Hand-over note after the visit to the transformer works

The customer builds large transformers and moves them from assembly to the test hall. The crane tracks don't meet, and rails across the aisle are refused. He needs a battery-driven flat cart that runs on the plain shop floor, led by one man with a radio remote. Other plants ask for the same; we expect about twelve a year, each built to order.

**Load**
- 300 t on a stiff, flat base at least 5.5 m long and 2.5 m wide. It is set down centrally lengthwise, but up to 100 mm off the cart's long middle line.
- In the test hall no crane reaches. The cart must lower the full load onto stands, with 80 mm of travel.

**Route**
- Dry indoor concrete with steps of 10 mm and slopes of 2%. The slab takes 15 t per tyre.
- 250 m loaded in under 15 minutes, ten times a day, and back empty. Charging is overnight from his 400 V, 125 A DC post.
- Loaded bends of 20 m radius. Empty, it must turn round in an aisle 12 m wide.
- The gate is 3.6 m wide and the parking bay 6.8 m long. The load's underside may never be higher than 1.25 m.
- The cart arrives by lorry, and his crane there lifts 28 t.

**People**
- Fitters work beside the route. The cart must not run into anyone. Stop functions to EN ISO 13849, level d.
- His own electricians and fitters will service it, so batteries, controls and tyres must be reachable without stripping the cart.

**Money and our shop**
- He will pay about 420,000 euros, so our works cost has to stay under 300,000.
- We are a plate and welding shop. Our laser stops at 25 mm, and the hall crane lifts 32 t.

The designer's answer:

**1. The slab sets the number of wheels**

With about 23 t for the cart, the floor carries 323 t, or 3,170 kN. Sixteen large wheels would put 20 t on each, over the 15 t limit. I take 32 load wheels with 500 × 190 mm polyurethane tyres, 99 kN each on average before the drive arms take their share. They stand four abreast on eight rockers, which tilt ±4° about a lengthwise pivot.

The rockers' sides stand between the tyres, so the outer tyre's lever on the fixed 90 mm axle is only 116 mm. At the worst wheel load on even floor (decision 3), 115 kN × 116 mm gives 187 MPa in 42CrMo4. A tyre that takes both shares on a step doubles that to 374, against a yield of about 650 when quenched and tempered.

**2. The load stands over the wheels**

Spread over a flat deck, a 5.5 m load would bend the frame's middle by 1,471 kN × (2.05 − 1.375) m = 1.0 MN m, just where the battery bay must open. Two raised cross beams, centred within 15 mm of the wheel groups, avoid that. The middle then carries the bay, and at most 16 kN m from those 15 mm.

Under each beam, two 20 mm webs, a 200 × 30 mm flange and the deck form a cross girder. A 2.5 m wide base bends it by 736 kN × (1.135 − 0.625) m = 375 kN m, about 160 MPa in the flange, counting 400 mm of deck. A 100 mm slab as frame would weigh 15 t; with about 13 t of running gear and batteries, that uses up the 28 t crane limit.

**3. Oil shares the load and lowers it**

Springs could share the load but not set it on stands. One ram per rocker does both, with 100 mm of stroke: 35 down and 65 up from ride height.

- Each corner has its own valve section. Under way the rear two are joined, so the load stands on three points and a floor step can't overload a corner.
- The front then takes all the offset: 396 kN + 2,943 kN × 0.1 m / 2.27 m / 2 = 461 kN on the worst ram. A 160 mm piston needs 229 bar on the level; the working limit is 230, relief 260.
- That ram's tyres carry 115 kN each. Its two pivot bushes bear 230 kN over 110 × 37.5 mm, 56 MPa. The hub bearings are rated at 540 kN static.

**4. Only the front steers**

Steering all eight rockers would need eight slewing bearings and gear motors. The price decides for four, ±95°, in front. In a 20 m bend the rear rows, 600 mm either side of the turning line, run 1.7° off their heading and scrub.

- I estimate 14 kN m to turn four laden tyres on the spot, 20 on rough floor. The motor gives 12 N m × 336 × 68/13 × 0.85 = 17.9 kN m, and 24 at peak.
- At peak the gearbox delivers 24 / (68/13) = 4.6 kN m before tooth losses; it is rated at 5.0. The module 10 teeth take 24 / 0.34 = 71 kN, so the ring is induction hardened. Two posts 350 mm apart carry 69 kN each to the yoke.
- Only 152 mm lies between seat and deck, so the gear motor lies flat, with 6 mm over its case.
- Modules stand 1,000 mm apart, and clear each other by 7 mm when steered and fully rocked.

**5. The rear bogies need side guides**

Each rear pair of rockers hangs under one girder on two rams that share an oil line. Scrubbing rows push opposite ways. At a friction of 0.5 that is 198 kN × 1.2 / 1.56, or about 150 kN on a guide. Bronze pads on stainless plates take it, shimmed to 0.2 mm of play. The rams' thrust bearings float, to spare the rods this force. Pull along the cart still goes through the rods.

**6. Four wheels pull**

Rolling at 2% and climbing 2% takes 127 kN. Each drive wheel bears about 80 kN, so two would need a friction of 0.79; four need 0.40.

- Two sit on swing arms, pressed down by oil: 118 kN × 500 / 750 = 79 kN. Two are the innermost wheels of rear rockers.
- Each motor gives 70 N m × 235 × 0.9 = 14.8 kN m, or 59 kN at the tyre; four give 237 kN. At 3,000 rpm the cart runs 20 m/min.

**7. Power and access**

A day's loaded work is 63 kN × 2,500 m = 44 kWh, about 65 with losses, empty runs and controls. One string of three batteries holds 46 kWh, so I fit two: 92 kWh at 307 V, which suits the post. Batteries and controls draw out on telescopic slides. A steel partition, 373 mm high, stands between the oil tray and the electrics; hoses pass over it.

**8. Stopping for people**

A laser scanner and a contact edge guard each end. Two relay channels each open a main contactor, take the torque off every drive and stop the lift.

**Making**

- Frame, bogies and rockers: S355 plate, laser cut to 25 mm, plasma or flame cut above, then welded. Where frame webs cross, half-laps locate them. Seats and bores are machined after welding. Cut edges within reach are ground to a 2 mm radius before painting, as square ones can cut; the model draws this on the long outer edges only. The cover frames are tapped right through, since a hole 18 deep in 20 mm breaks out at the drill's point.
- Wheel cores, turntables and barrels: sand-cast ductile iron. There are 360 idler cores a year, which pays for a pattern; the cast turntable has no weld in its load path.
- Pins, axles, rods and bushes: turned; running faces of the steel ones ground.
- Bought: tyres, bearings, gearboxes, motors, batteries, drives, valves, sensors.

**Assembly**

1. Weld the frame upside down on its deck, machine the seats, paint.
2. Bolt on the beams, then ream and dowel them. Line the cable ways; fit glands, boxes and lamps.
3. Build the rams on the bench. Their breathers have a locking coat on the thread, as the cart shakes. Shim the guide pads, set in the bogies, then pin in their rockers and drive arms.
4. In front, fit gear motors, slewing rings, turntables and yokes.
5. Pin in the front rockers. Shims at all the pins take up the weldments' scatter.
6. Turn the cart over by four M48 rings of 15 t: in mid-turn two carry 23 / 2 = 11.5 t each, and an M36 takes 8. Slide in the trays, plug in, bleed, hang the covers.

Most cables and hoses run beside the spine through lined holes. They hang in loops at moving joints; each front ram's hose wraps three quarters round it.

**Service**

The cart is jacked under its cross girders, and must rest on stands before anyone reaches under it. A drive wheel comes off by ten M16 in its outer face, with its motor left in place. The battery isolator is turned off before jacking: with the wheel hanging on a charged accumulator, 118 kN × 500 / 140 would put 420 kN on the arm's stop. Two valves in the bank, which only current holds shut, then drain both accumulators, slowly enough for the hose burst valves to stay open. The cart then parks on two braked wheels. Loaded on a 2% slope, these need a friction of 63.4 / 160 = 0.40, which is to be tested.

**Check against the brief**

- 300 t: to be tested on the level, missed by the rams on a cross slope. Axles, hub bearings (354 of 540 kN on a step) and cross girders (160 MPa, yield 345) hold by calculation; pivot bushes, guide pads, posts, ring teeth, steering seats, slewing rings and tyres aren't covered by it and have still to be worked out. The rams have almost no margin to working pressure, and miss it on a 2% slope across the cart: with the load's centre at least 0.7 m above the rockers' pivots, 2,943 kN × 0.014 / 2.27 / 2 adds 9 kN, which makes 234 bar. They need a larger piston, sized once the customer gives that height.
- 15 t per tyre: met on even floor, 11.8 t. On a step: missed by the sum. A front rocker can then stand on one inner tyre, 100 mm from its pivot, and the outer one across from it, at 332 mm; the inner takes 461 kN × 332 / 432 = 354 kN, or 36 t. How far the tyres' give lowers that is to be tested. Would the customer ramp the steps?
- Lowering 80 mm: travel met, 100, if the stands are set under the raised load. Missed for a base narrower than the cart: it needs bearers to reach them, whose section and height have still to be worked out. If the cart drives in between fixed stands, the usual bar on travel above 30 mm of lift would leave only 65. So the controller allows docking, at 6 m/min, at up to 55: 55 + 35 = 90, of which a 10 mm step under one corner can use up 10, so 80 are left, with nothing over for tyres and frame, which spring back as the load comes off. The stroke must grow by that amount, once it is calculated. The rod guides are to be tested there.
- Gate 3.6 m: met, 3.19 straight and 3.26 steered and rocked. Bay 6.8 m: met, 6.11. Height 1.25 m: met, 1.12 fully raised.
- Crane 28 t: about 23 t, to be weighed.
- 10 mm steps: 35 mm of upward travel at ride height; rod guides to be tested. Travel is barred above 30 mm of lift, or 55 when docking. Starting against a square step: missed by the sum. A row of eight tyres takes 792 kN × 0.292 = 231 kN, and rolling 63, a friction of 294 / 320 = 0.92. This too calls for ramps.
- 250 m in 15 minutes: met, 12.5 at full speed, if under 20 m of it runs at 6 m/min.
- 2% slope: torque met; friction of 0.40 to be tested.
- 20 m bend loaded: to be tested for tyre wear. 12 m aisle: the swept circle is 10.4 m; scrub to be tested.
- Daily duty: about 65 of 92 kWh, to be tested. Charging post: met, 307 V × 125 A = 38 kW, about two hours for 65 kWh. Radio remote: met, with an aerial at each end.
- Not running into anyone: missed at the flanks, which have no guard. Sharp turns run at 6 m/min on a hold-to-run switch. Each flank needs scanners too; fields that still pass the gate have to be worked out. At the ends, the stopping distances are to be measured against the scanners' fields and the contact edges' 35 mm of overtravel.
- Level d: to be assessed.
- Service access: met for batteries, controls, the outermost idlers and the arms' drive wheels. Missed for the other tyres, which are changed from under the jacked cart, some with their axle drawn out. These need a way to draw out a whole rocker sideways, still to be worked out.
- Cost: not costed; the parts list must be priced against the 300,000 euros before release. Front-only steering, four driven wheels and plain welded plate serve it.

Another weak spot: the steering gearbox's sizes need the supplier's drawing.

The model that follows doesn't have flank scanners, bearers, a way to draw out the rockers, or the rams' larger pistons and longer stroke yet. All of these must be in it before release.

design.py (build123d, millimetres) builds the pieces and their assembly, and ends with product, the parts list, where each made piece names the folder of its shop programs. Its other words: bodies: what moves as one, the first standing still; joins: how the copies of a body hold; joints: a tree, each at 0 in the pose drawn; stops: copies that meet at the end of a range; couples: gears, screws, belts and cables; followers: pushed along until they touch; rolls: how it runs on the floor; cables: drawn only; order: each copy with the way it comes from, and how far; show: about six seconds of the product at work; along: threaded on before the wire is fixed; carries: the load of its use; yearly: how many are made in a year; spec: the ratings, loads, sizes and flows of such a product; drives: what moves each axis; tools: tool points with their payload. Part 1 of 6:

FILE: design.py
"""Z1 trackless transfer cart for 300 t: a welded frame on eight four-wheel rockers with oil suspension.

The four front modules (+X) steer on slewing rings. Each rear bogie carries two rockers and two drive wheels:
one on a sprung arm, one as a rocker's innermost wheel. It pitches under two rams, between the bronze pads of two pedestals.
A module's own frame stands on the floor under its ram, with +Y toward the cart's middle.
Plates are drawn flat; those that stand upright have their height above the floor as the sketch's y.
"""

from collections import defaultdict
from functools import cache
from math import acos, atan, cos, degrees, pi, radians, sin, sqrt, tan

from build123d import *


# Body
LENGTH, WIDTH, CORNER = 6000, 3180, 150
DECK_Z, BAND_Z, BAY_Z = 950, 567, 115
BAY_X, BAY_SLOPE, BAY_R = (-1100, 1245), 200, 25
SKIN_T, CORNER_T, DECK_T, FLOOR_T = 15, 12, 25, 12
BLUNT_R = 2  # outer edges are ground round, so that they can't cut
INNER_X, INNER_Y, CEILING_Z = LENGTH / 2 - SKIN_T, WIDTH / 2 - SKIN_T, DECK_Z - DECK_T
FLOOR_Z = BAY_Z + FLOOR_T
CORNER_W = CORNER * sqrt(2)
COVER_X, COVER_TOP, SHEET_T, SEAM = (-865, 1020), 620, 3, 1.5
COVER_FRAME_W, MULLION_W, FRAME_T, COVER_SEAT, COVER_GAP = 35, 30, 20, 10, 2
COVER_TAPE, PANEL_TAPE, PANEL_GAP, PANEL_TAP = (8, 3), (5, 1.5), 1, 14  # foam tape, squeezed by a third
COVER_EDGE, COVER_LOW_SCREW_Z = 17, 165
PEG_EDGE, PEG_Z, PEG_NECK, PEG_HEAD, PEG_HOLE, PEG_DROP = 14, 500, (10, 32), (16, 12), 17, 3  # diameter and length; the cover hangs on two
GRIP_X, GRIP_SIZE, GRIP_NOTCH = 600, (150, 35, 4), (110, 25)  # finger holds under the cover's lower edge
PANEL_X, PANEL_Z, PANEL_W, PANEL_H, PANEL_RECESS, PANEL_EDGE = 0, 782, 335, 210, 6, 10
DISPLAY_W, DISPLAY_H, DISPLAY_T = 310, 168, 8
SCREEN_X, SCREEN_UP, SCREEN_W, SCREEN_H = 8, 10, 156, 90
KEYS, KEY_PITCH, KEY_DOWN, KEY_SIZE = 8, 19, 44, (10, 7, 1)
DISPLAY_CASE = (190, 130, 45)
DISPLAY_SCREWS = [(x, y) for x in (-96, 125) for y in (-62, 62)]
BUTTONS = [(-121, 48), (-121, -27)]
BUTTON_HOLE, STOP_TRAVEL = 22.3, 5  # IEC 60947-5-1 panel hole
HATCH_X, HATCH_Z, HATCH_W, HATCH_GAP = 403, 782, 153, 2.5
HATCH_SCREWS = [(x, y) for x in (-94, 94) for y in (-60, 60)]
HATCH_PIVOT, HATCH_TAP = (-68, -5), 11.5
ISOLATOR_X, ISOLATOR_Z, ISOLATOR_W, ISOLATOR_CASE, ISOLATOR_PLUGS = 80, 800, 100, (220, 110, 100), 7  # on the far side
ISOLATOR_SCREWS = [(x, y) for x in (-120, 120) for y in (-50, 50)]
LAMP_Z, LAMP_W, LAMP_H, LAMP_T = 885, 204, 75, 8
LAMP_SCREW_X, LAMP_HOLE = 45, 20
WELL_Z, WELL_W, WELL_FLOOR, WELL_ANGLE, WELL_T, WELL_R = 765, 115, 62, 55, 2, 2
BEAM_X, BEAM_W, BEAM_L, BEAM_H = (-2000, 2090), 500, 2600, 105
BEAM_T, BEAM_BAR_W, BEAM_TAP, BEAM_DOWEL_DEEP = 20, 50, 50, 38
BEAM_BOLT_Y, BEAM_DOWEL_Y = (-560, -320, 320, 560), (-440, 440)
HOIST_D, HOIST_BOSS_W, HOIST_BOSS_T = 48, 100, 60  # two M48 at each end take 15 t swivel rings, to lift, turn or tow the cart
AERIAL_Y, AERIAL_Z, AERIAL_HOLE = 170, 800, 16.5  # on each end plate

# Running gear
TYRE_D, TYRE_W, TYRE_R, TYRE_BORE = 500, 190, 10, 430
CORE_D = TYRE_BORE + 0.4  # pressed on, the tyre's steel band holds three times the drive's torque
AXLE_Z = TYRE_D / 2
STEER_X, DRIVE_X, BOGIE_HALF = (1590, 2590), -2015, 600
MODULE_Y = 1135
CENTRE_GAP, SIDE_GAP = 10, 42  # neighbouring modules clear each other by 7 when steered and fully rocked
INNER_WHEEL_Y = (CENTRE_GAP + TYRE_W) / 2
OUTER_WHEEL_Y = INNER_WHEEL_Y + TYRE_W + SIDE_GAP
GAP_Y = (INNER_WHEEL_Y + OUTER_WHEEL_Y) / 2
# The driven rocker pivots inboard of its ram, near the middle of its four wheels. That offsets the roll of the arm's wheel on the bogie.
# Its drive wheel stands far enough from the idlers' axle to be drawn off its drum.
PIVOT_OFFSET, DRIVEN_Y = 60, 652
STEER_RANGE, ROCK_RANGE, PITCH_RANGE, SWING_RANGE, LIFT_RANGE = 95, 4, 1.5, 2, (-35, 65)
LEAD_IN, PRESS_FIT = 1, 0.1  # chamfer at bores and spigots; interference of bushes and caps
JIG_D = 9  # holes by which a piece is pinned for welding and held for boring

# Girders under the deck
WEB_T, GIRDER_Z, FLANGE_T, SLOT_PLAY = 20, 640, 30, 0.5
SPINE_Y, CROSS_HALF, FLANGE_W = 250, 80, 200
LAP_Z = 782
BULKHEAD_X = (-920, 1070)
SEAT_T, SEAT_Z, SEAT_INBOARD, SEAT_CUT = 40, 733, 520, 300
SEAT_TOP = SEAT_Z + SEAT_T
SEAT_HALF = INNER_X - BEAM_X[1]
RIB_Y, RIB_LAP_Z, RIB_HOLE_X, RIB_HOLE_Z = 245, 850, 200, 860
RIB_HAND_X, RIB_HAND_Z, RIB_HAND, SADDLE_HAND = 250, 850, (110, 110), (90, 70)  # hand holes to hoses, plugs and nipples: straight length and height
SADDLE_T, SADDLE_WAY_D, BOGIE_SEAT_Z = 25, 44, 800
PEDESTAL_X, PEDESTAL_T, PEDESTAL_Z = 780, 60, 545
PAD_W, PAD_H, PAD_T, PAD_PLAY = 130, 215, 20, 0.2
PAD_SHIM_T = 4  # picked from 0.5 to 8 for each pad, once frame and bogie are measured, to set the play
PAD_SCREWS = [(x, PEDESTAL_Z + y) for x in (-48, 48) for y in (30, PAD_H - 30)]
PAD_NIPPLE, PAD_GROOVE, PAD_GUN_D = (48, PEDESTAL_Z + 80), (6, 1.5), 20
WEAR_T, WEAR_Z = 5, (535, 742)
SADDLE_X = (-INNER_X, BULKHEAD_X[0] - WEB_T / 2)
LAMP_WAY_X, SPINE_WAY_X, EDGE_WAY_Y, WAY_D = -2860, 2835, 350, 60
GLAND_Y, GLAND_Z, GLAND_D = (320, 400, 480, 560, 640), 720, 32
GLANDS, CROSS_WAY_Y, CROSS_WAY_L = {-1: 5, 1: 4}, 440, 240
MIDDLE_GLAND_Y, MIDDLE_GLAND_Z = {-1: (210, 0, -70, -140, -210), 1: (210,)}, 550
FAN_Z, FAN_W, FAN_T, FAN_BORE, FAN_GUARD_T, FILTER_T = 350, 120, 38, 116, 1, 10
FAN_SCREWS = [(x, y) for x in (-52.5, 52.5) for y in (-52.5, 52.5)]  # 120 mm fan
EARTH_Y, EARTH_Z, BOND_Y, BOND_AT = -1440, 660, 1380, (-200, -560)  # earth lugs lie on pads that are masked from paint
BOX_X, BOX_Z, BOX_HOLES = (-1250, 1330, 2330), 840, 95
SOUNDER_X, SOUNDER_HOLES = -1500, 60
BLOCK_X, BLOCK_Z, BLOCK_SIZE = (-1720, 1880), 720, (160, 60, 40)
BLOCK_HOLES, BLOCK_DROP, BLOCK_PORT_X, BLOCK_PORT_DEEP, BLOCK_GALLERY_D = 65, 20, (-40, -5, 30), (20, 26), 10
PORT_D, PORT_PITCH, SPOT_D, SPOT_DEEP = 18, 1.5, 30, 1.5  # ISO 9974 port, M18 x 1.5, with its spot face
TRAY_X, TRAY_Y, TRAY_W, TRAY_L, TRAY_H, TRAY_T, TRAY_R = (-385, 540), 940, 880, 1200, 70, 10, 12
TRAY_SCREWS = [(-380, -570), (380, -570)]
PUMP_BERTH, SLIDING_BERTHS = (1, -1), [(0, -1), (0, 1), (1, 1)]  # which of TRAY_X, and the side
PARTITION_X, PARTITION_Y, PARTITION_TOP, PARTITION_T, PARTITION_R = 78, (-1550, -300), 500, 4, 5
BRACKET_W, BRACKET_T, BRACKET_R, BRACKET_Z, BRACKET_OUT = 160, 6, 8, (245, 700), 140  # the scanner looks along 133 above the floor, 198 at full lift
SCANNER_IN, SCANNER_SCREW_Y = 75, 35
EDGE_Z, EDGE_SIZE, EDGE_SCREW_Y = 600, (2500, 60, 55), (-850, -450, 450, 850)

# The control tray and the battery trays draw right out on telescopic slides
SLIDE_X, SLIDE_W, SLIDE_BASE_T, SLIDE_TOP_T, SLIDE_STEM_W, TRAY_RISE = 385, 60, 22, 16, 30, 65
SLIDE_FOOT_Y, SLIDE_TOP_Y, SLIDE_TAP = (-560, -190, 190, 560), (-560, -170, 560), (21, 14)
SILL_SIZE, LOCK_X = (480, 30, 40), 200
FRONT_Z, FRONT_CUT, HANDLE_SLOT, HANDLE_Z = (5, 160), 60, (100, 40), 115

# Wheels
COVER_D, COVER_T = 436, 5
FIELD_R, FIELD_NECK, FIELD_BAND, FIELD_DEEP = 84, 44, 54, 1
CAP_BODY_D, CAP_FLANGE_D, CAP_DOME_D, CAP_FACE_D, CAP_TOP = 146, 156, 125, 100, 116
CAP_SCREW_PCD, CAP_SCREWS, CAP_SCREW_Z, M4_BORE_D = 110, 3, 107, 8
CAP_HOLE_D, CAP_SPIGOT_L = 90, 3
BEARING_BORE, BEARING_D, BEARING_W = 90, 140, 80
HUB_SEAT_D = BEARING_D - 0.04  # P6 seat for the turning cup of a 90 x 140 x 80 hub bearing
HUB_D, HUB_Z, HUB_SHOULDER_D, RIM_IN_D, CORE_WEB, CORE_RIB = 196, (-55, 58), 128, 380, 26, 30
CLIP_GROOVE_D, CLIP_T, CLIP_SLOT = 144, 4, 4.15  # DIN 472 circlip 140 x 4
DRAFT, CAST_R = 2, 8
AXLE_D, AXLE_L = BEARING_BORE - 0.02, 2 * OUTER_WHEEL_Y + BEARING_W - 1
SPACER_D, SPACER_BORE, AXLE_CAP_T, AXLE_TAP, AXLE_BEVEL = 108, 90.05, 25, 55, 2
COLLAR_D, COLLAR_T, COLLAR_PLAY, COLLAR_SEAT = 120, 8, 0.2, (124, 2)

# Rocker, lugs and pivot pins
PLATE_T, PIVOT_T, LUG_T, PIVOT_Z, ROCKER_X, ROCKER_Y = 30, 45, 50, 360, 254, 245
ROCKER_FOOT, ROCKER_KNEE_Z, ROCKER_SHOULDER_Z = (185, 55), 128, 290
HORN_Y, HORN_FOOT_Z, ROCKER_BOSS_R, HUMP_X = 125, 365, 80, (70, 150)
TAIL_Y, TAIL_Z = 400, 300  # where the driven rocker's ends run on level
PIN_D, PIN_FLANGE_D, PIN_FLANGE_T, PIN_RECESS_D, PIN_RECESS = 110, 162, 11, 66, 14
PIN_PCD, PIN_SCREWS, PIN_PLAY, NIPPLE_TAP = 134, 8, 0.08, 11
BUSH_D, BUSH_FLANGE_D, BUSH_FLANGE_T, BUSH_GROOVE, END_PLAY = 122, 146, 4, (-22, -15), 0.5
SHIM_T = 3  # picked from 1 to 6 at assembly, to take up the weldments' scatter
PIVOT_GAP = BUSH_FLANGE_T + END_PLAY + SHIM_T
LUG_X = ROCKER_X + PIVOT_T + PIVOT_GAP
LUG_R, LUG_FLANK = 85, 18
PIN_L = LUG_T + PIVOT_GAP + PIVOT_T - END_PLAY
SPACER_L = OUTER_WHEEL_Y - INNER_WHEEL_Y - BEARING_W
SHORT_SPACER_L = 100  # ends a driven rocker's axle at its side, out of the drive wheel's way
SHORT_AXLE_L = AXLE_L - BEARING_W - SPACER_L + SHORT_SPACER_L
COLLAR_Z = GAP_Y + PLATE_T / 2 - COLLAR_SEAT[1] + COLLAR_PLAY - INNER_WHEEL_Y - BEARING_W / 2
CENTRE_SPACER_L = 2 * INNER_WHEEL_Y - BEARING_W

# Yoke and bogie
YOKE_Z, YOKE_T, YOKE_X, YOKE_Y, YOKE_CUT = 525, 60, 357, 250, 90
YOKE_TOP = YOKE_Z + YOKE_T
SKIRT_Z, SKIRT_T, SKIRT_R, SKIRT_FLAT, YOKE_LUG_Y = 375, 15, 60, 210, 160
BOGIE_Y, BOGIE_WEB_T, BOGIE_Z, ARCH_HALF = 115, 25, (423, 715), 240
BOGIE_END = BOGIE_HALF + LUG_X + LUG_T
SADDLE_GAP = BOGIE_Y + BOGIE_WEB_T + WEAR_T + PAD_PLAY + PAD_T + PAD_SHIM_T
GUIDE_TOP, LID_Z, LID_HALF, LID_HOLE, HOSE_WAY_Z = 750, 655, 440, 26, 464
HUMP_Z = PIVOT_Z + (SKIRT_Z - PIVOT_Z) * cos(radians(ROCK_RANGE)) - (GAP_Y + SKIRT_T / 2) * sin(radians(ROCK_RANGE))

# Ram, measured from the barrel's mouth
RAM_Z = YOKE_TOP - LIFT_RANGE[0]
BARREL_D, BARREL_L, BARREL_BORE, BARREL_DEEP = 200, 300, 160, 270
BARREL_FLANGE_T = 30  # each flange bears up against its seat, so its screws carry none of the load
REAR_FLANGE, FRONT_FLANGE = (270, 236, 8, 16), (254, 226, 12, 12)  # diameter, bolt circle, number and size of the screws
BOGIE_FLANGE_Z = BOGIE_SEAT_Z - BARREL_FLANGE_T - RAM_Z
GLAND_THREAD, GLAND_PITCH, GLAND_THREAD_Z, GLAND_SEAT_Z, GLAND_L = 170, 3, (17, 50), 59, 90
GLAND_COLLAR_D, GLAND_COLLAR_L = 174, 12  # collar and nose take the side force off the thread
WIPER_GROOVE, WIPER_D, WIPER_LAND_D = (3, 11), 152, 146
# The rams are the wheels' legs, so their strips lie as far apart as the barrel allows: the rod's at the mouth, the piston's above its seal.
ROD_RING_Z, ROD_RING_W, ROD_RING_D = (14, 47), 30, 143
SPANNER_R, SPANNER_D, SPANNER_DEEP = 82, 4, 6
GLAND_BORE, ROD_SIZE, ROD_PLAY, HEAD_D, HEAD_L, HEAD_BEVEL = 141, 140, 0.1, 159, 78, 2
PISTON_L = GLAND_L + LIFT_RANGE[1] - LIFT_RANGE[0] + HEAD_L
GUIDE_GROOVE, GUIDE_GROOVE_D = (PISTON_L - 55, PISTON_L - 5), 157
CUP_GROOVE, CUP_GROOVE_D = (PISTON_L - 70, PISTON_L - 59), 148
PILOT_D, PILOT_L, PISTON_PCD, PISTON_TAP = 60, 10, 100, 42
PORT_Y, PORT_Z, PORT_DEEP, RUNOUT_D, RUNOUT_Z = BARREL_D / 2 - SPOT_DEEP, 260, 16, 164, 250  # the port opens into the bore's run-out
BREATHER_Z, BREATHER_DEEP, BREATHER_SUNK = GLAND_L + 3, 12, 0.5
BALL_BORE, BALL_D, BALL_H, BALL_R, BALL_CENTRE = 45, 120, 36.5, 64, 22  # GX 45 spherical thrust bearing under each rear piston
BALL_PILOT_L, BALL_PLAY, RELIEF_D, RELIEF_DEEP, LANDING_D = 26, 2, 210, 5, 100  # the bearings float, so that the pads take the side forces
STANDPIPE_L = 120  # brings a port out through a web, to where a spanner reaches its hose
KEEPER_D, KEEPER_HOLE, KEEPER_FLANGE_D, KEEPER_FLANGE_T, KEEPER_GAP, KEEPER_TAP = 30, 40, 56, 4, 2, 30
KEEPER_L = YOKE_T - BALL_PILOT_L + KEEPER_GAP

# Steering
MODULE, RING_TEETH, PINION_TEETH, BACKLASH, GEAR_W, ROOT_R = 10, 68, 13, 0.5, 60, 3.7
RING_SHIFT, PINION_SHIFT = 0.4, 0.45  # profile shifts; the encoder's gear has the pinion's teeth
MESH_Y = 413  # centre distance of the shifted teeth, which work at 22.9 degrees
RING_Z, RING_STEP, RACE_D, RING_BORE, RING_PCD, RING_SCREWS = 665, 10, 560, 458, (494, 626), 20  # JB/T 2300 ring of size 25.560
SEAT_HOLE_D, SEAT_RECESS, RING_GREASE_ANGLES = 450, 2, (45, 135)
TURNTABLE_D, TURNTABLE_T, BOSS_D, BOSS_T, BOSS_FILLET = 680, 42, 444, 111, 6
LAND_D, LAND_DEEP, KEY_HOLE_D, FLANGE_SEAT_DEEP, FLANGE_TAP, VENT_D = 720, 4, 24, 41, 38, 12
LOBE_W, LOBE_T, LOBE_R, LOBE_FILLET = 50, 28, 387, 10
POCKET_D, POCKET_Z, POCKET_CORNER, POCKET_RIB, POCKET_RIB_ANGLES, POST_BOSS_D = (268, 398), (48, 158), 18, 20, (60, 120), 108  # sizes at the mouth
BOSS_Z = RING_Z + LAND_DEEP
TURNTABLE_Z = BOSS_Z - TURNTABLE_T
STEER_FLANGE_Z = TURNTABLE_Z + FLANGE_SEAT_DEEP - BARREL_FLANGE_T - RAM_Z
POST_X, POST_D, POST_L, POST_SHANK_D, POST_SHANK_L, POST_WAY_D = 175, 70, 160, 65, 58, 72
POST_BUSH_D, POST_BUSH_L, POST_BUSH_FLANGE_D, POST_BUSH_FLANGE_T, POST_BUSH_SPOT = 75, 40, 85, 2.5, (87, 2)
HEIGHT_SENSOR_Y, HEIGHT_SENSOR_Z, BOGIE_SENSOR_X, BOGIE_SENSOR_Z, SENSOR_D, SENSOR_L = 168, 650, DRIVE_X + 300, 735, 18, 118
SENSOR_MOUTH_D, SENSOR_MOUTH_DEEP, SENSOR_SPOT_D, SENSOR_SPOT_Z, SENSOR_NUT_T = 36, 25, 34, 45, 4
STOP_R, STOP_ANGLE, STOP_W, STOP_Z = 380, 19.5, 70, 630  # the lobe meets the blocks at 100 degrees
SWITCH_R, SWITCH_ANGLE, SWITCH_Z = 373, 10, BOSS_Z + LOBE_T + 3  # and trips the switches at 96
GEARBOX_W, GEARBOX_D, GEARBOX_H, GEARBOX_NOSE, GEARBOX_SPIGOT, GEARBOX_AXIS_Z = 250, 245, 146, 125, 110, 72
GEARBOX_SCREWS = [(x, y) for x in (-100, 100) for y in (-35, 20, 75)]
# Two dowels set the centre distance and take the force of the teeth. They stand clear of the ring, and are drawn downward to free the gearbox.
GEARBOX_DOWELS, GEARBOX_DOWEL, PULL_THREAD_L = [(-100, 48), (100, 48)], (12, 60), 12
SPLINES, PINION_BORE, SPLINE_D, SPLINE_W = 8, 52, 60, 10  # ISO 14 spline 8 x 52 x 60
PINION_Z, PINION_WASHER_D, PINION_WASHER_T = 667, 76, 12
GUARD_X, GUARD_FRONT, GUARD_Z, GUARD_H, GUARD_T, GUARD_R = (-310, 120), (185, 340), 628, (104, 137), 2, 2
GUARD_GAP, GUARD_SCREW_X, GUARD_TAP = 6, (-250, 85), 16
SERVO_FLANGE, SERVO_PCD, SERVO_L, SERVO_SHAFT = 130, 145, 280, (24, 50, 8, 3)  # shaft diameter, length, key width and height above it
STEER_GEARING = 336
ENCODER_ANGLE = 90 + 6 * 360 / RING_TEETH
ENCODER_D, ENCODER_SHAFT, ENCODER_FLAT, ENCODER_SCREW_X, ENCODER_TAP = 58, 10, 4.5, 35, 18  # clamping flange, shaft 10 x 20 with a flat
ENCODER_GEAR_Z, ENCODER_GEAR_W, ENCODER_HUB_D, ENCODER_HUB_TOP, SET_SCREW_Z = 698, 10, 30, 19, 14.5

# Drive wheel, measured outward from the tyre's middle
DRIVE_Y = -250
DRUM_D, DRUM_TOP, DRUM_CROWN_D, DRUM_STEP, DRUM_PLUG_R = 260, 160, 166, 4, 102
DRUM_FLANGE_D, DRUM_FLANGE_Z, DRUM_PCD, DRUM_SCREWS = 340, (25, 50), 304, 10
WHEEL_SCREW_Z, MAGNET_D, MAGNET_T = 75, 20, 4
SPINDLE_D, SPINDLE_Z, SPINDLE_PCD, SPINDLE_SCREWS, SPIGOT_D = 270, -105, 230, 12, 180
MOTOR_D, MOTOR_FLANGE, MOTOR_PCD, MOTOR_L, MOTOR_SHAFT, BRAKE_L = 220, 230, 265, 380, (42, 80, 12, 3), 90
DRIVE_GEARING = 235

# Drive arm
ARM_FACE_T, ARM_FACE_X, ARM_FACE_Z, MOTOR_TAP = 50, 225, (90, 396), 30
ARM_Y = DRIVE_Y - SPINDLE_Z + ARM_FACE_T
# Floor and tie join the cheeks under and over the pivot, so that both share the wheel's pull, which runs along the pins.
CHEEK_X, CHEEK_Z, ARM_FLOOR_T, ARM_FLOOR_END, BRIDGE_END = 136, (95, 380), 25, 520, 100
ARM_TIE_Z, ARM_TIE_T, ARM_TIE_HALF, UNDER_TIE_Z = 455, 20, 120, 436
SWING_Y, SWING_Z, SWING_HORN = 500, 400, 140
HANGER_X = CHEEK_X + PIVOT_T + PIVOT_GAP
HANGER_T, HANGER_TOP, TIE_Z, TIE_HALF = LUG_T, 600, 490, 160
CHEEK_TOP = SWING_Z + (TIE_Z - SWING_Z - SWING_HORN * sin(radians(SWING_RANGE))) / cos(radians(SWING_RANGE))
PRELOAD_D, PRELOAD_L, PRELOAD_PLUNGER_D, PRELOAD_SCREW_X, PRELOAD_PORT_Y = 140, 92, 100, 45, 90

# Units on the trays: case size, screw size, sockets, and places on the tray
# Fuses, contactors and hand valves stand at the doorway, and every plug that leads off a tray lies within 770 of the cart's side.
UNITS = {
    "Brake release": ((250, 70, 60), 6, 9, [(-265, -500)]),
    "Fuse block": ((220, 60, 50), 6, 8, [(40, -500)]),
    "Main fuse": ((110, 50, 50), 6, 2, [(290, -500)]),
    "Bus block": ((300, 70, 60), 6, 10, [(-245, -410)]),
    "Battery block": ((300, 70, 60), 6, 8, [(100, -410)]),
    "Contactor": ((100, 70, 80), 6, 4, [(-125, -310), (20, -310), (165, -310), (345, -410)]),
    "Charge controller": ((160, 100, 50), 6, 6, [(-305, -310)]),
    "Radio receiver": ((130, 90, 50), 6, 3, [(328, -310)]),
    "Safety controller": ((220, 110, 70), 6, 12, [(225, -185)]),
    "Converter": ((200, 130, 90), 6, 3, [(-235, -185)]),
    "Vehicle controller": ((250, 150, 50), 6, 10, [(267, -30)]),
    "Steering drive": ((220, 160, 80), 6, 6, [(-280, -30), (-13, -30)]),
    "Inverter": ((120, 300, 220), 6, 6, [(164, 215), (-328, 215), (328, 215), (-164, 215), (0, 215)]),
    "Valve bank": ((300, 120, 110), 8, 10, [(110, -500)]),
    "Accumulator": ((90, 280, 60), 8, 3, [(320, 60), (320, 400)]),
    "Battery module": ((770, 330, 270), 8, 4, [(0, -350), (0, 370), (0, 10)]),
}
VESSEL_D, VESSEL_Y, VESSEL_Z, ACCUMULATOR_PORT_Y = 170, 55, (80, 320), (-55, -87, -121)
FOOT_T, FOOT_OUT, SOCKET_D, SOCKET_H = 7, 20, 24, 16
PACK_AT, TANK_SIZE, PACK_SCREWS = (-90, -170), (520, 360, 300), [(x, y) for x in (-280, 280) for y in (-140, 140)]
BOARD_AT, BOARD_SIZE, BOARD_EDGE, BOARD_POST_Y, STANDOFF_L = (-10, -185), (150, 90, 1.6), 5, 20, 10
BOARD_PLUGS, PLUG_H = [(-48, 35), (-16, 35), (16, 35), (48, 35), (-45, -35), (0, -35), (45, -35)], 12

# Screws: head diameter, key, pitch and clearance hole
CAP_HEAD = {3: 5.5, 4: 7, 5: 8.5, 6: 10, 8: 13, 10: 16, 12: 18, 16: 24, 20: 30}
HEX_KEY = {3: 2.5, 4: 3, 5: 4, 6: 5, 8: 6, 10: 8, 12: 10, 16: 14, 20: 17}
PITCH = {3: 0.5, 4: 0.7, 5: 0.8, 6: 1, 8: 1.25, 10: 1.5, 12: 1.75, 16: 2, 20: 2.5, 48: 5}
CLEAR = {3: 3.4, 4: 4.5, 5: 5.5, 6: 6.6, 8: 9, 10: 11, 12: 13.5, 16: 17.5, 20: 22, 48: 52}
SUNK_HEAD, M16_BORE = 22.4, (26, 17)  # ISO 10642 M10 countersink; ISO 4762 M16 counterbore

X, Y, Z = Vector(1, 0, 0), Vector(0, 1, 0), Vector(0, 0, 1)
BASE = (Align.CENTER, Align.CENTER, Align.MIN)
HANG = (Align.CENTER, Align.CENTER, Align.MAX)


def polar(radius, angle):
    return radius * cos(radians(angle)), radius * sin(radians(angle))


def bolt_circle(pcd, count, start=0):
    return [polar(pcd / 2, start + k * 360 / count) for k in range(count)]


def level(points, z):
    return [(x, y, z) for x, y in points]


def both_sides(half):
    """A symmetric outline from its right half."""
    return [*half, *((-x, y) for x, y in reversed(half))]


def outline(points):
    """A face through the points, looking up whichever way they run."""
    area = sum(a[0] * b[1] - a[1] * b[0] for a, b in zip(points, [*points[1:], points[0]]))
    return Face(Wire.make_polygon(points if area > 0 else points[::-1]))


def window(x0, x1, y0, y1):
    return outline([(x0, y0), (x1, y0), (x1, y1), (x0, y1)])


def section(points):
    """A half section (diameter, z) to revolve about Z."""
    return Face(Wire.make_polygon([(d / 2, 0, z) for d, z in points]))


def gear_outline(teeth, shift=0):
    """Involute teeth at 20 degrees, the first on +X."""
    pitch = MODULE * teeth / 2
    base, tip, root = pitch * cos(radians(20)), pitch + (1 + shift) * MODULE, pitch - (1.25 - shift) * MODULE
    involute = lambda r: tan(acos(base / r)) - acos(base / r)
    half = lambda r: degrees(((pi + 4 * shift * tan(radians(20))) * MODULE - BACKLASH) / (4 * pitch) + involute(pitch) - involute(max(r, base)))
    start = max(root, base)
    radii = [start + (tip - start) * f for f in (0, 0.1, 0.3, 0.6, 1)]
    edges = []
    for k in range(teeth):
        mid, step = k * 360 / teeth, 360 / teeth
        for side in (-1, 1):
            flank = [Vector(polar(r, mid + side * half(r))) for r in radii]
            edges.append(Edge.make_spline(flank) if root < base else Edge.make_three_point_arc(flank[0], flank[3], flank[4]))
            if root < base:
                edges.append(Edge.make_line(polar(root, mid + side * half(root)), flank[0]))
        edges.append(Edge.make_three_point_arc(*(polar(tip, mid + side * half(tip)) for side in (-1, 0, 1))))
        edges.append(Edge.make_three_point_arc(polar(root, mid + half(root)), polar(root, mid + step / 2), polar(root, mid + step - half(root))))
    teeth_face = Face(Wire(edges))
    if root > base:
        return teeth_face
    return teeth_face.fillet_2d(ROOT_R, [v for v in teeth_face.vertices() if abs(Vector(v).length - root) < 0.01])  # as the hob leaves it


COVER_MID = sum(COVER_X) / 2
COVER_PITCH = (COVER_X[1] - COVER_X[0] - 2 * COVER_EDGE) / 4
COVER_SCREWS = [(k * COVER_PITCH, COVER_TOP - COVER_EDGE) for k in range(-2, 3)] + [(k * COVER_PITCH, COVER_LOW_SCREW_Z) for k in (-2, 2)]
COVER_HALF = COVER_X[1] - COVER_MID
PEGS = [(side * (COVER_HALF - PEG_EDGE), PEG_Z) for side in (-1, 1)]
PEG_HOLES = [(x, z + PEG_DROP) for x, z in PEGS]
HOISTS = [(side * (SPINE_Y + (WEB_T + HOIST_BOSS_W) / 2), CEILING_Z - HOIST_BOSS_W / 2) for side in (-1, 1)]
PANEL_SCREWS = [(i * (PANEL_W / 2 - PANEL_EDGE), j * (PANEL_H / 2 - PANEL_EDGE)) for i in (-1, 1) for j in (-1, 1)]
BEAM_BAR_X = (BEAM_W - BEAM_BAR_W) / 2
BEAM_IN_L, BEAM_IN_H = BEAM_L - 2 * BEAM_T, BEAM_H - BEAM_T
BEAM_BOLTS = [(x + side * BEAM_BAR_X, y) for x in BEAM_X for side in (-1, 1) for y in BEAM_BOLT_Y]
BEAM_DOWELS = [(x + side * BEAM_BAR_X, y) for x in BEAM_X for side, y in zip((-1, 1), BEAM_DOWEL_Y)]
SEAT_MODULE_X = [x - BEAM_X[1] for x in STEER_X]
BOGIE_RAM_X = (DRIVE_X - BOGIE_HALF, DRIVE_X + BOGIE_HALF)
SADDLE_Y = SADDLE_GAP + SADDLE_T
REAR_CROSS_Y = MODULE_Y - SADDLE_Y
SWITCHES = [polar(SWITCH_R, angle) for angle in (SWITCH_ANGLE, 180 - SWITCH_ANGLE)]
ENCODER_PLACE = Location((*polar(MESH_Y, ENCODER_ANGLE), 0), (0, 0, ENCODER_ANGLE - 90))
SPINE_BOX_HOLES = [(x + side * BOX_HOLES, BOX_Z) for x in BOX_X for side in (-1, 1)] + [(SOUNDER_X + side * SOUNDER_HOLES, BOX_Z) for side in (-1, 1)]
SPINE_BLOCK_HOLES = [(x + side * BLOCK_HOLES, BLOCK_Z) for x in BLOCK_X for side in (-1, 1)]
GLAND_HOLES = {end: [(side * y, GLAND_Z) for side in (-1, 1) for y in GLAND_Y[:count]] + [(y, MIDDLE_GLAND_Z) for y in MIDDLE_GLAND_Y[end]] for end, count in GLANDS.items()}
EARTH_HOLES = {end: [(y, EARTH_Z) for y in (-BOND_Y, BOND_Y, *inlet)] for end, inlet in ((-1, []), (1, [EARTH_Y]))}
FAN_HOLES = [(x, FAN_Z + y) for x, y in FAN_SCREWS]
PEDESTALS = (DRIVE_X - PEDESTAL_X, DRIVE_X + PEDESTAL_X)
PAD_HOLES = [(pedestal + x, y) for pedestal in PEDESTALS for x, y in PAD_SCREWS]
PAD_GUN_HOLES = [(pedestal + side * PAD_NIPPLE[0], PAD_NIPPLE[1]) for pedestal in PEDESTALS for side in (-1, 1)]
FLOOR_HOLES = [(TRAY_X[PUMP_BERTH[0]] + x, y - TRAY_Y) for x, y in TRAY_SCREWS]
FLOOR_SLIDE_HOLES = [(TRAY_X[k] + x, side * (TRAY_Y - y)) for k, side in SLIDING_BERTHS for x in (-SLIDE_X, SLIDE_X) for y in SLIDE_FOOT_Y]
FRONT_BARREL_HOLES, REAR_BARREL_HOLES = (bolt_circle(pcd, count, 180 / count) for _, pcd, count, _ in (FRONT_FLANGE, REAR_FLANGE))
RING_GREASE = [polar(RING_PCD[0] / 2, angle) for angle in RING_GREASE_ANGLES]
BOARD_HOLES = [(i * (BOARD_SIZE[0] / 2 - BOARD_EDGE), j * (BOARD_SIZE[1] / 2 - BOARD_EDGE)) for i in (-1, 1) for j in (-1, 1)] + [(0, -BOARD_POST_Y), (0, BOARD_POST_Y)]
WELL_FLAP = (WELL_W / 2 - WELL_FLOOR / 2 - (WELL_R + WELL_T) * sin(radians(WELL_ANGLE))) / cos(radians(WELL_ANGLE))
WELL_DEEP = WELL_R * (1 - cos(radians(WELL_ANGLE))) + WELL_FLAP * sin(radians(WELL_ANGLE))
SKIRT_LEG = (LUG_X - SKIRT_FLAT) * sqrt(2) - SKIRT_R - SKIRT_T


# ---------------------------------------------------------------- frame

@cache
def make_deck():
    cut = CORNER - 2 * SKIN_T + CORNER_T * sqrt(2)
    with BuildPart() as deck:
        with BuildSketch() as plan:
            Rectangle(2 * INNER_X, 2 * INNER_Y)
            chamfer(plan.vertices(), cut)
        extrude(amount=DECK_T)
        with Locations(level(BEAM_BOLTS, DECK_T)):
            Hole(CLEAR[20] / 2)
        with Locations(level(BEAM_DOWELS, DECK_T)):
            Hole(10)
    return deck.part


def side_outline():
    """The side band with its dropped middle and the doorway of the bay."""
    end, knee = LENGTH / 2 - CORNER, BAND_Z - BAY_SLOPE
    with BuildSketch() as side:
        add(outline([(-end, DECK_Z), (-end, BAND_Z), (BAY_X[0] - BAY_SLOPE, BAND_Z), (BAY_X[0], knee), (BAY_X[0], BAY_Z),
                     (BAY_X[1], BAY_Z), (BAY_X[1], knee), (BAY_X[1] + BAY_SLOPE, BAND_Z), (end, BAND_Z), (end, DECK_Z)]))
        fillet([v for v in side.vertices() if v.Y <= knee or v.Y == BAND_Z and abs(v.X) < end], BAY_R)
        add(window(*COVER_X, BAY_Z, COVER_TOP), mode=Mode.SUBTRACT)
    return side.sketch


def side_rim(face):
    """The long edges of a side plate's outer face, without its welded ends and its doorway."""
    mids = [(e, e.center()) for e in face.edges()]
    return [e for e, mid in mids if abs(mid.X) < LENGTH / 2 - CORNER - 1 and (mid.Y > COVER_TOP + 1 or not COVER_X[0] - 1 < mid.X < COVER_X[1] + 1)]


@cache
def make_near_side():
    with BuildPart() as side:
        extrude(side_outline(), amount=SKIN_T)
        fillet(side_rim(side.faces().sort_by(Axis.Z)[-1]), BLUNT_R)
        with BuildSketch():
            with Locations((PANEL_X, PANEL_Z)):
                Rectangle(PANEL_W, PANEL_H)
            with Locations((HATCH_X, HATCH_Z)):
                Rectangle(HATCH_W, HATCH_W)
        extrude(amount=SKIN_T, mode=Mode.SUBTRACT)
        with Locations([(HATCH_X + x, HATCH_Z + y) for x, y in HATCH_SCREWS]):
            Hole(2.5, HATCH_TAP)
    return side.part


@cache
def make_far_side():
    with BuildPart() as side:
        extrude(side_outline(), amount=SKIN_T)
        fillet(side_rim(side.faces().sort_by(Axis.Z)[0]), BLUNT_R)
        with Locations((ISOLATOR_X, ISOLATOR_Z, SKIN_T)):
            Box(ISOLATOR_W, ISOLATOR_W, SKIN_T, align=HANG, mode=Mode.SUBTRACT)
            with Locations(ISOLATOR_SCREWS):
                Hole(2.5, HATCH_TAP)
    return side.part


@cache
def make_end_plate():
    with BuildPart() as end:
        extrude(window(CORNER - WIDTH / 2, WIDTH / 2 - CORNER, BAND_Z, DECK_Z), amount=SKIN_T)
        fillet(end.faces().sort_by(Axis.Z)[-1].edges().filter_by(Axis.X), BLUNT_R)
        with Locations([(y, EDGE_Z) for y in EDGE_SCREW_Y]):
            Hole(CLEAR[6] / 2)
        with Locations((EDGE_WAY_Y, EDGE_Z)):
            Hole(8)  # the contact edge's lead
        with Locations(HOISTS):
            Hole(CLEAR[HOIST_D] / 2)
        with Locations((AERIAL_Y, AERIAL_Z)):
            Hole(AERIAL_HOLE / 2)
    return end.part


@cache
def make_hoist_boss():
    """Behind the end plate, in the corner between spine and deck."""
    with BuildPart() as boss:
        Box(HOIST_BOSS_W, HOIST_BOSS_W, HOIST_BOSS_T, align=BASE)
        Hole(HOIST_D / 2)
    return boss.part


@cache
def make_corner_plate():
    with BuildPart() as corner:
        with BuildSketch(Plane.XZ.offset(-DECK_Z)):
            add(outline(both_sides([(CORNER_W / 2, 0), (CORNER_W / 2 - CORNER_T, CORNER_T)])))
        extrude(amount=DECK_Z - BAND_Z)
        fillet(corner.faces().sort_by(Axis.Z)[0].edges().filter_by(Axis.X), BLUNT_R)
        with Locations((0, WELL_Z)):
            Box(WELL_W, WELL_W, CORNER_T, align=BASE, mode=Mode.SUBTRACT)
        with Locations((0, LAMP_Z)):
            Hole(LAMP_HOLE / 2)
            with GridLocations(2 * LAMP_SCREW_X, 0, 2, 1):
                Hole(CLEAR[4] / 2)
    return corner.part


@cache
def make_stop_well():
    """A dish with four flaps that keeps the stop button inside the corner's face."""
    half, slope = WELL_FLOOR / 2, radians(WELL_ANGLE)
    root = Plane((half + WELL_R * sin(slope), 0, WELL_R * (1 - cos(slope))), x_dir=(cos(slope), 0, sin(slope)), z_dir=(-sin(slope), 0, cos(slope)))
    with BuildPart() as flap:
        with BuildSketch(Plane.YZ.offset(half)):
            add(window(-half, half, -WELL_T, 0))
        revolve(axis=Axis((half, 0, WELL_R), -Y), revolution_arc=WELL_ANGLE)
        with BuildSketch(root):
            tip = half + WELL_FLAP * cos(slope)
            add(outline([(0, -half), (WELL_FLAP, -tip), (WELL_FLAP, tip), (0, half)]))
        extrude(amount=-WELL_T)
    with BuildPart() as well:
        Box(WELL_FLOOR, WELL_FLOOR, WELL_T, align=HANG)
        with PolarLocations(0, 4):
            add(flap.part)
        Hole(BUTTON_HOLE / 2)
    return well.part


def lap_slot(at, z0, z1):
    """The slot of a cross lap with another web."""
    return window(at - (WEB_T + SLOT_PLAY) / 2, at + (WEB_T + SLOT_PLAY) / 2, z0, z1)


@cache
def make_spine_web():
    with BuildPart() as web:
        with BuildSketch():
            add(window(-INNER_X, INNER_X, GIRDER_Z, CEILING_Z))
            for x in (*BULKHEAD_X, *(beam + side * CROSS_HALF for beam in BEAM_X for side in (-1, 1))):
                add(lap_slot(x, GIRDER_Z, LAP_Z), mode=Mode.SUBTRACT)
            with Locations((-SPINE_WAY_X, GLAND_Z), (SPINE_WAY_X, GLAND_Z)):
                Circle(WAY_D / 2, mode=Mode.SUBTRACT)
        extrude(amount=WEB_T)
        with Locations(SPINE_BOX_HOLES):
            Hole(3)
        with Locations(SPINE_BLOCK_HOLES):
            Hole(4)
    return web.part


@cache
def make_spine_flange():
    with BuildPart() as flange:
        Box(BULKHEAD_X[1] - BULKHEAD_X[0] - WEB_T, 2 * (SPINE_Y + WEB_T), FLANGE_T, align=BASE)
    return flange.part


def cross_outline(half):
    """A cross web with its laps for the spine and a cable way on each side."""
    with BuildSketch() as web:
        add(window(-half, half, GIRDER_Z, CEILING_Z))
        for side in (-1, 1):
            add(lap_slot(side * SPINE_Y, LAP_Z, CEILING_Z), mode=Mode.SUBTRACT)
            with Locations((side * CROSS_WAY_Y, GLAND_Z)):
                SlotCenterToCenter(CROSS_WAY_L, WAY_D, mode=Mode.SUBTRACT)
    return web.sketch


@cache
def make_front_cross_web():
    with BuildPart() as web:
        with BuildSketch():
            add(cross_outline(INNER_Y))
            for side in (-1, 1):
                add(window(side * (MODULE_Y - SEAT_INBOARD), side * INNER_Y, SEAT_Z - SLOT_PLAY, SEAT_TOP), mode=Mode.SUBTRACT)
                for rib in (-RIB_Y, RIB_Y):
                    add(lap_slot(side * (MODULE_Y + rib), RIB_LAP_Z, CEILING_Z), mode=Mode.SUBTRACT)
        extrude(amount=WEB_T)
    return web.part


@cache
def make_rear_cross_web():
    with BuildPart() as web:
        extrude(cross_outline(REAR_CROSS_Y), amount=WEB_T)
    return web.part


@cache
def make_front_flange():
    with BuildPart() as flange:
        Box(FLANGE_W, 2 * INNER_Y, FLANGE_T, align=BASE)
    return flange.part


@cache
def make_rear_flange():
    with BuildPart() as flange:
        Box(FLANGE_W, 2 * REAR_CROSS_Y, FLANGE_T, align=BASE)
    return flange.part


@cache
def make_seat_rib():
    with BuildPart() as rib:
        with BuildSketch():
            add(window(-SEAT_HALF, SEAT_HALF, SEAT_TOP, CEILING_Z))
            for side in (-1, 1):
                add(lap_slot(side * CROSS_HALF, SEAT_TOP, RIB_LAP_Z), mode=Mode.SUBTRACT)
            for x, out in zip(SEAT_MODULE_X, (-1, 1)):
                with Locations((x - out * RIB_HOLE_X, RIB_HOLE_Z)):
                    Circle(WAY_D / 2, mode=Mode.SUBTRACT)
                with Locations((x + out * RIB_HAND_X, RIB_HAND_Z)):  # beyond the ram, where the rib has little shear
                    SlotCenterToCenter(*RIB_HAND, mode=Mode.SUBTRACT)
        extrude(amount=WEB_T)
    return rib.part


@cache
def make_steering_seat():
    """The plate that carries two slewing rings and their gear motors."""
    edge = MODULE_Y - INNER_Y
    with BuildPart() as seat:
        with BuildSketch():
            add(outline(both_sides([(SEAT_HALF - SEAT_CUT, edge), (SEAT_HALF, edge + SEAT_CUT), (SEAT_HALF, SEAT_INBOARD)])))
            with Locations([(x, 0) for x in SEAT_MODULE_X]):
                Circle(SEAT_HOLE_D / 2, mode=Mode.SUBTRACT)
                with Locations((0, SEAT_INBOARD)):
                    SlotCenterToCenter(2 * (SEAT_INBOARD - MESH_Y), GEARBOX_SPIGOT + 2, rotation=90, mode=Mode.SUBTRACT)
        extrude(amount=SEAT_T)
        with Locations([(x, 0) for x in SEAT_MODULE_X]):
            Cylinder(RACE_D / 2, SEAT_RECESS, align=BASE, mode=Mode.SUBTRACT)  # centres the ring
            with Locations(bolt_circle(RING_PCD[0], RING_SCREWS)):
                Hole(8)
            with Locations([(x, MESH_Y + y) for x, y in GEARBOX_SCREWS]):
                Hole(CLEAR[16] / 2)
            with Locations([(x, MESH_Y + y) for x, y in GEARBOX_DOWELS]):
                Hole(GEARBOX_DOWEL[0] / 2)
            with Locations(level(RING_GREASE, SEAT_T)):
                CounterBoreHole(3, 5, NIPPLE_TAP)  # M10 x 1 nipples over the ring's grease ports
            with Locations(SWITCHES):
                Hole(SENSOR_D / 2)
            with Locations(ENCODER_PLACE):
                Hole(ENCODER_D / 2)
                with GridLocations(2 * ENCODER_SCREW_X, 0, 2, 1):
                    Hole(2.5, ENCODER_TAP)
            with Locations([Plane((x, SEAT_INBOARD, SEAT_T / 2), z_dir=Y) for x in GUARD_SCREW_X]):
                Hole(3, GUARD_TAP)
    return seat.part


@cache
def make_stop_block():
    with BuildPart() as block:
        extrude(window(-STOP_W / 2, STOP_W / 2, STOP_Z, SEAT_Z), amount=SEAT_T)
    return block.part


SADDLE_WAYS = (LAMP_WAY_X, *BOGIE_RAM_X)


@cache
def make_saddle_web():
    """Two lobes reach down beside the bogie and carry its guide pads."""
    foot = PAD_W / 2 + 10
    with BuildPart() as web:
        with BuildSketch():
            add(window(*SADDLE_X, GIRDER_Z, CEILING_Z))
            with Locations([(x, 0) for x in PEDESTALS]):
                add(outline(both_sides([(foot, PEDESTAL_Z), (foot + GIRDER_Z - PEDESTAL_Z, GIRDER_Z)])))
            with Locations([(x, RAM_Z + PORT_Z) for x in SADDLE_WAYS]):
                Circle(SADDLE_WAY_D / 2, mode=Mode.SUBTRACT)
            with Locations((BOGIE_SENSOR_X, RAM_Z + PORT_Z)):
                SlotCenterToCenter(*SADDLE_HAND, mode=Mode.SUBTRACT)
        extrude(amount=SADDLE_T)
        with Locations(PAD_HOLES):
            Hole(CLEAR[12] / 2)
        with Locations(PAD_GUN_HOLES):
            Hole(PAD_GUN_D / 2)
    return web.part


@cache
def make_diaphragm():
    with BuildPart() as diaphragm:
        extrude(window(-SADDLE_GAP, SADDLE_GAP, BOGIE_SEAT_Z + SEAT_T, CEILING_Z), amount=PLATE_T)
    return diaphragm.part

@cache
def make_pedestal_rib():
    """Backs a guide pad against the side force of tyres that scrub."""
    far = INNER_Y - MODULE_Y
    with BuildPart() as rib:
        extrude(outline([(SADDLE_Y, PEDESTAL_Z), (SADDLE_Y + PEDESTAL_T, PEDESTAL_Z), (far, GIRDER_Z), (far, CEILING_Z), (SADDLE_Y, CEILING_Z)]), amount=PEDESTAL_T)
    return rib.part


PAD_SECTION = [(PEDESTAL_Z, 0), (PEDESTAL_Z + PAD_H, 0), (PEDESTAL_Z + PAD_H, PAD_T), (PEDESTAL_Z + 10, PAD_T), (PEDESTAL_Z, PAD_T - 4)]


@cache
def make_guide_pad():
    """Its bevel leads the bogie in from below; a nipple in its back feeds the groove across its face."""
    with BuildPart() as pad:
        with BuildSketch(Plane.YZ):
            add(outline(PAD_SECTION))
        extrude(amount=PAD_W / 2, both=True)
        with Locations(PAD_SCREWS):
            Hole(6)
        with Locations(PAD_NIPPLE):
            Hole(5, NIPPLE_TAP)
            Hole(2.5)
        with BuildSketch(Plane.XY.offset(PAD_T)):
            with Locations((0, PAD_NIPPLE[1])):
                SlotCenterToCenter(2 * PAD_NIPPLE[0], PAD_GROOVE[0])
        extrude(amount=-PAD_GROOVE[1], mode=Mode.SUBTRACT)
    return pad.part


@cache
def make_pad_shim():
    """Between a guide pad and its saddle web."""
    with BuildPart() as shim:
        extrude(window(-PAD_W / 2, PAD_W / 2, PEDESTAL_Z, PEDESTAL_Z + PAD_H), amount=PAD_SHIM_T)
        with Locations(PAD_SCREWS):
            Hole(CLEAR[12] / 2)
        with Locations(PAD_NIPPLE):
            Hole(PAD_GUN_D / 2)
    return shim.part


@cache
def make_gusset():
    with BuildPart() as gusset:
        extrude(window(MODULE_Y + SADDLE_Y, INNER_Y, GIRDER_Z, CEILING_Z), amount=WEB_T)
    return gusset.part


@cache
def make_bogie_seat():
    with BuildPart() as seat:
        extrude(window(*SADDLE_X, -SADDLE_GAP, SADDLE_GAP), amount=SEAT_T)
        with Locations([(x, 0) for x in BOGIE_RAM_X]):
            with Locations(Plane.XY.rotated((180, 0, 0))):
                CounterSinkHole(BARREL_D / 2, BARREL_D / 2 + LEAD_IN, counter_sink_angle=90)
            with Locations(REAR_BARREL_HOLES):
                Hole(8)
        with Locations((BOGIE_SENSOR_X, 0)):
            Hole(SENSOR_D / 2)
    return seat.part


def bulkhead(end):
    with BuildPart() as wall:
        with BuildSketch():
            add(window(-INNER_Y, INNER_Y, FLOOR_Z, CEILING_Z))
            for side in (-1, 1):
                add(lap_slot(side * SPINE_Y, LAP_Z, CEILING_Z), mode=Mode.SUBTRACT)
        extrude(amount=WEB_T)
        with Locations(GLAND_HOLES[end]):
            Hole(GLAND_D / 2)  # M32 x 1.5 cable glands
        with Locations((0, FAN_Z)):
            Hole(FAN_BORE / 2)
        with Locations(FAN_HOLES):
            Hole(2)
        with Locations(EARTH_HOLES[end]):
            Hole(4)
    return wall.part


@cache
def make_front_bulkhead():
    return bulkhead(1)


@cache
def make_rear_bulkhead():
    return bulkhead(-1)


@cache
def make_bay_floor():
    sill = INNER_Y + COVER_SEAT
    with BuildPart() as floor:
        with BuildSketch():
            add(window(BULKHEAD_X[0] - WEB_T / 2, BULKHEAD_X[1] + WEB_T / 2, -INNER_Y, INNER_Y))
            add(window(*COVER_X, -sill, sill))
            with Locations([(COVER_MID + i * GRIP_X, j * sill) for i in (-1, 1) for j in (-1, 1)]):
                RectangleRounded(GRIP_NOTCH[0], 2 * GRIP_NOTCH[1], 10, mode=Mode.SUBTRACT)
        extrude(amount=FLOOR_T)
        with Locations(FLOOR_HOLES):
            Hole(5)
        with Locations([Plane((x, y, 0), z_dir=-Z) for x, y in FLOOR_SLIDE_HOLES]):
            CounterSinkHole(CLEAR[10] / 2, SUNK_HEAD / 2, counter_sink_angle=90)
    return floor.part


@cache
def make_cover_frame():
    """Its mullion holds up the floor's edge under a tray that is drawn out."""
    with BuildPart() as frame:
        with BuildSketch():
            add(window(-COVER_HALF, COVER_HALF, FLOOR_Z, COVER_TOP))
            add(window(COVER_FRAME_W - COVER_HALF, COVER_HALF - COVER_FRAME_W, FLOOR_Z, COVER_TOP - COVER_FRAME_W), mode=Mode.SUBTRACT)
            add(window(-MULLION_W / 2, MULLION_W / 2, FLOOR_Z, COVER_TOP))
        extrude(amount=FRAME_T)
        with Locations(level(COVER_SCREWS, FRAME_T)):
            Hole(5)
        with Locations(PEG_HOLES):
            Hole(PEG_HOLE / 2)
    return frame.part


@cache
def make_access_cover():
    with BuildPart() as cover:
        with BuildSketch() as blank:
            add(window(SEAM - COVER_HALF, COVER_HALF - SEAM, BAY_Z, COVER_TOP - SEAM))
            fillet(blank.vertices(), 2)
        extrude(amount=SHEET_T)
        with Locations(COVER_SCREWS):
            Hole(CLEAR[10] / 2)
    return cover.part


PEG_L = PEG_NECK[1] + PEG_HEAD[1]
PEG_TIP = [(PEG_NECK[0], PEG_L), (PEG_HEAD[0], PEG_NECK[1] + 4), (PEG_HEAD[0], PEG_NECK[1])]


@cache
def make_cover_peg():
    """Its head catches behind the frame, and holds the unscrewed cover until that is lifted."""
    with BuildPart() as peg:
        revolve(section([(0, PEG_L), *PEG_TIP, PEG_NECK, (PEG_NECK[0], 0), (0, 0)]), axis=Axis.Z)
    return peg.part


@cache
def make_cover_grip():
    """Stands the cover on the sill, and closes the notch by which fingers lift it."""
    with BuildPart() as grip:
        Box(*GRIP_SIZE, align=BASE)
    return grip.part


PARTITION_LEGS = (BULKHEAD_X[1] - WEB_T / 2 - PARTITION_X, PARTITION_Y[1] - PARTITION_Y[0])


@cache
def make_partition():
    """Walls off the oil from the electrics; the outside of its corner is the origin."""
    (along, across), t = PARTITION_LEGS, PARTITION_T
    with BuildPart() as wall:
        with BuildSketch(Plane.XZ) as plan:
            add(outline([(0, 0), (0, across), (t, across), (t, t), (along, t), (along, 0)]))
            fillet([v for v in plan.vertices() if (v.X, v.Y) == (t, t)], PARTITION_R)
            fillet([v for v in plan.vertices() if (v.X, v.Y) == (0, 0)], PARTITION_R + t)
        extrude(amount=FLOOR_Z - PARTITION_TOP)
    return wall.part


@cache
def make_panel_frame():
    with BuildPart() as frame:
        with BuildSketch():
            Rectangle(PANEL_W, PANEL_H)
            RectangleRounded(PANEL_W - 4 * PANEL_EDGE, PANEL_H - 4 * PANEL_EDGE, 5, mode=Mode.SUBTRACT)
        extrude(amount=FRAME_T)
        with Locations(level(PANEL_SCREWS, FRAME_T)):
            Hole(2.5, PANEL_TAP)
    return frame.part


@cache
def make_panel_plate():
    with BuildPart() as panel:
        with BuildSketch():
            RectangleRounded(PANEL_W - 2 * SEAM, PANEL_H - 2 * SEAM, 2)
            with Locations((SCREEN_X, 0)):
                RectangleRounded(DISPLAY_CASE[0] + 2, DISPLAY_CASE[1] + 2, 1.5, mode=Mode.SUBTRACT)
        extrude(amount=SHEET_T)
        with Locations(PANEL_SCREWS):
            Hole(CLEAR[5] / 2)
        with Locations(DISPLAY_SCREWS):
            Hole(CLEAR[4] / 2)
        with Locations(BUTTONS):
            Hole(BUTTON_HOLE / 2)
    return panel.part


@cache
def make_beam_top():
    with BuildPart() as top:
        Box(BEAM_W, BEAM_L, BEAM_T, align=BASE)
        fillet(top.edges().group_by(Axis.Z)[-1], BLUNT_R)
    return top.part


@cache
def make_beam_bar():
    with BuildPart() as bar:
        Box(BEAM_BAR_W, BEAM_IN_L, BEAM_IN_H, align=BASE)
        with Locations([(0, y) for y in BEAM_BOLT_Y]):
            Hole(10, BEAM_TAP)
        with Locations((0, BEAM_DOWEL_Y[1])):
            Hole(10, BEAM_DOWEL_DEEP)
    return bar.part


@cache
def make_beam_rib():
    with BuildPart() as rib:
        Box(BEAM_T, BEAM_IN_L, BEAM_IN_H, align=BASE)
    return rib.part


@cache
def make_beam_end():
    with BuildPart() as end:
        Box(BEAM_W, BEAM_T, BEAM_IN_H, align=BASE)
    return end.part


@cache
def make_scanner_bracket():
    """An angle that hangs behind the end plate; its foot points to -X."""
    with BuildPart() as bracket:
        with BuildSketch(Plane.XZ) as side:
            add(outline([(0, 0), (0, BRACKET_Z[1] - BRACKET_Z[0]), (-BRACKET_T, BRACKET_Z[1] - BRACKET_Z[0]), (-BRACKET_T, BRACKET_T), (-BRACKET_OUT, BRACKET_T), (-BRACKET_OUT, 0)]))
            fillet([v for v in side.vertices() if (v.X, v.Y) == (-BRACKET_T, BRACKET_T)], BRACKET_R)
            fillet([v for v in side.vertices() if (v.X, v.Y) == (0, 0)], BRACKET_R + BRACKET_T)
        extrude(amount=BRACKET_W / 2, both=True)
        with Locations((-SCANNER_IN, -SCANNER_SCREW_Y), (-SCANNER_IN, SCANNER_SCREW_Y)):
            Hole(CLEAR[6] / 2)
    return bracket.part


def unit_screws(unit):
    """Where a unit's feet are screwed down: four screws on wide units, two on the others."""
    length, width, _ = UNITS[unit][0]
    rows = (20 - width / 2, width / 2 - 20) if width > 200 else (0,)
    return [(side * (length + FOOT_OUT) / 2, y) for side in (-1, 1) for y in rows]


def tray_holes(units):
    return [(u + x, v + y, UNITS[unit][1]) for unit in units for u, v in UNITS[unit][3] for x, y in unit_screws(unit)]


def tray(tapped, screws, screw):
    """A channel with tapped holes (x, y, thread), and holes for its own screws."""
    half = TRAY_W / 2
    with BuildPart() as channel:
        with BuildSketch(Plane.XZ) as end:
            add(outline(both_sides([(half, 0), (half, TRAY_H), (half - TRAY_T, TRAY_H), (half - TRAY_T, TRAY_T)])))
            fillet([v for v in end.vertices() if v.Y == TRAY_T], TRAY_R)
            fillet([v for v in end.vertices() if v.Y == 0], TRAY_R + TRAY_T)
        extrude(amount=TRAY_L / 2, both=True)
        with Locations(screws):
            Hole(CLEAR[screw] / 2)
        for thread in sorted({d for _, _, d in tapped}):
            with Locations([(x, y) for x, y, d in tapped if d == thread]):
                Hole(thread / 2)
    return channel.part


PUMP_UNITS = ["Valve bank", "Accumulator"]
CONTROL_UNITS = [unit for unit in UNITS if unit not in (*PUMP_UNITS, "Battery module")]
SLIDE_SCREWS = [(x, y) for x in (-SLIDE_X, SLIDE_X) for y in SLIDE_TOP_Y]
BATTERY_TRAY = (tray_holes(["Battery module"]) + [(*BOND_AT, 8)], SLIDE_SCREWS, 8)
CONTROL_TRAY = (tray_holes(CONTROL_UNITS) + [(*BOND_AT, 8)] + [(BOARD_AT[0] + x, BOARD_AT[1] + y, 4) for x, y in BOARD_HOLES], SLIDE_SCREWS, 8)
PUMP_TRAY = (tray_holes(PUMP_UNITS) + [(*BOND_AT, 8)] + [(PACK_AT[0] + x, PACK_AT[1] + y, 8) for x, y in PACK_SCREWS], TRAY_SCREWS, 10)
LOCK_HOLES = [(side * LOCK_X, SILL_SIZE[2] / 2) for side in (-1, 1)]


@cache
def make_battery_tray():
    return tray(*BATTERY_TRAY)


@cache
def make_control_tray():
    return tray(*CONTROL_TRAY)


@cache
def make_pump_tray():
    return tray(*PUMP_TRAY)
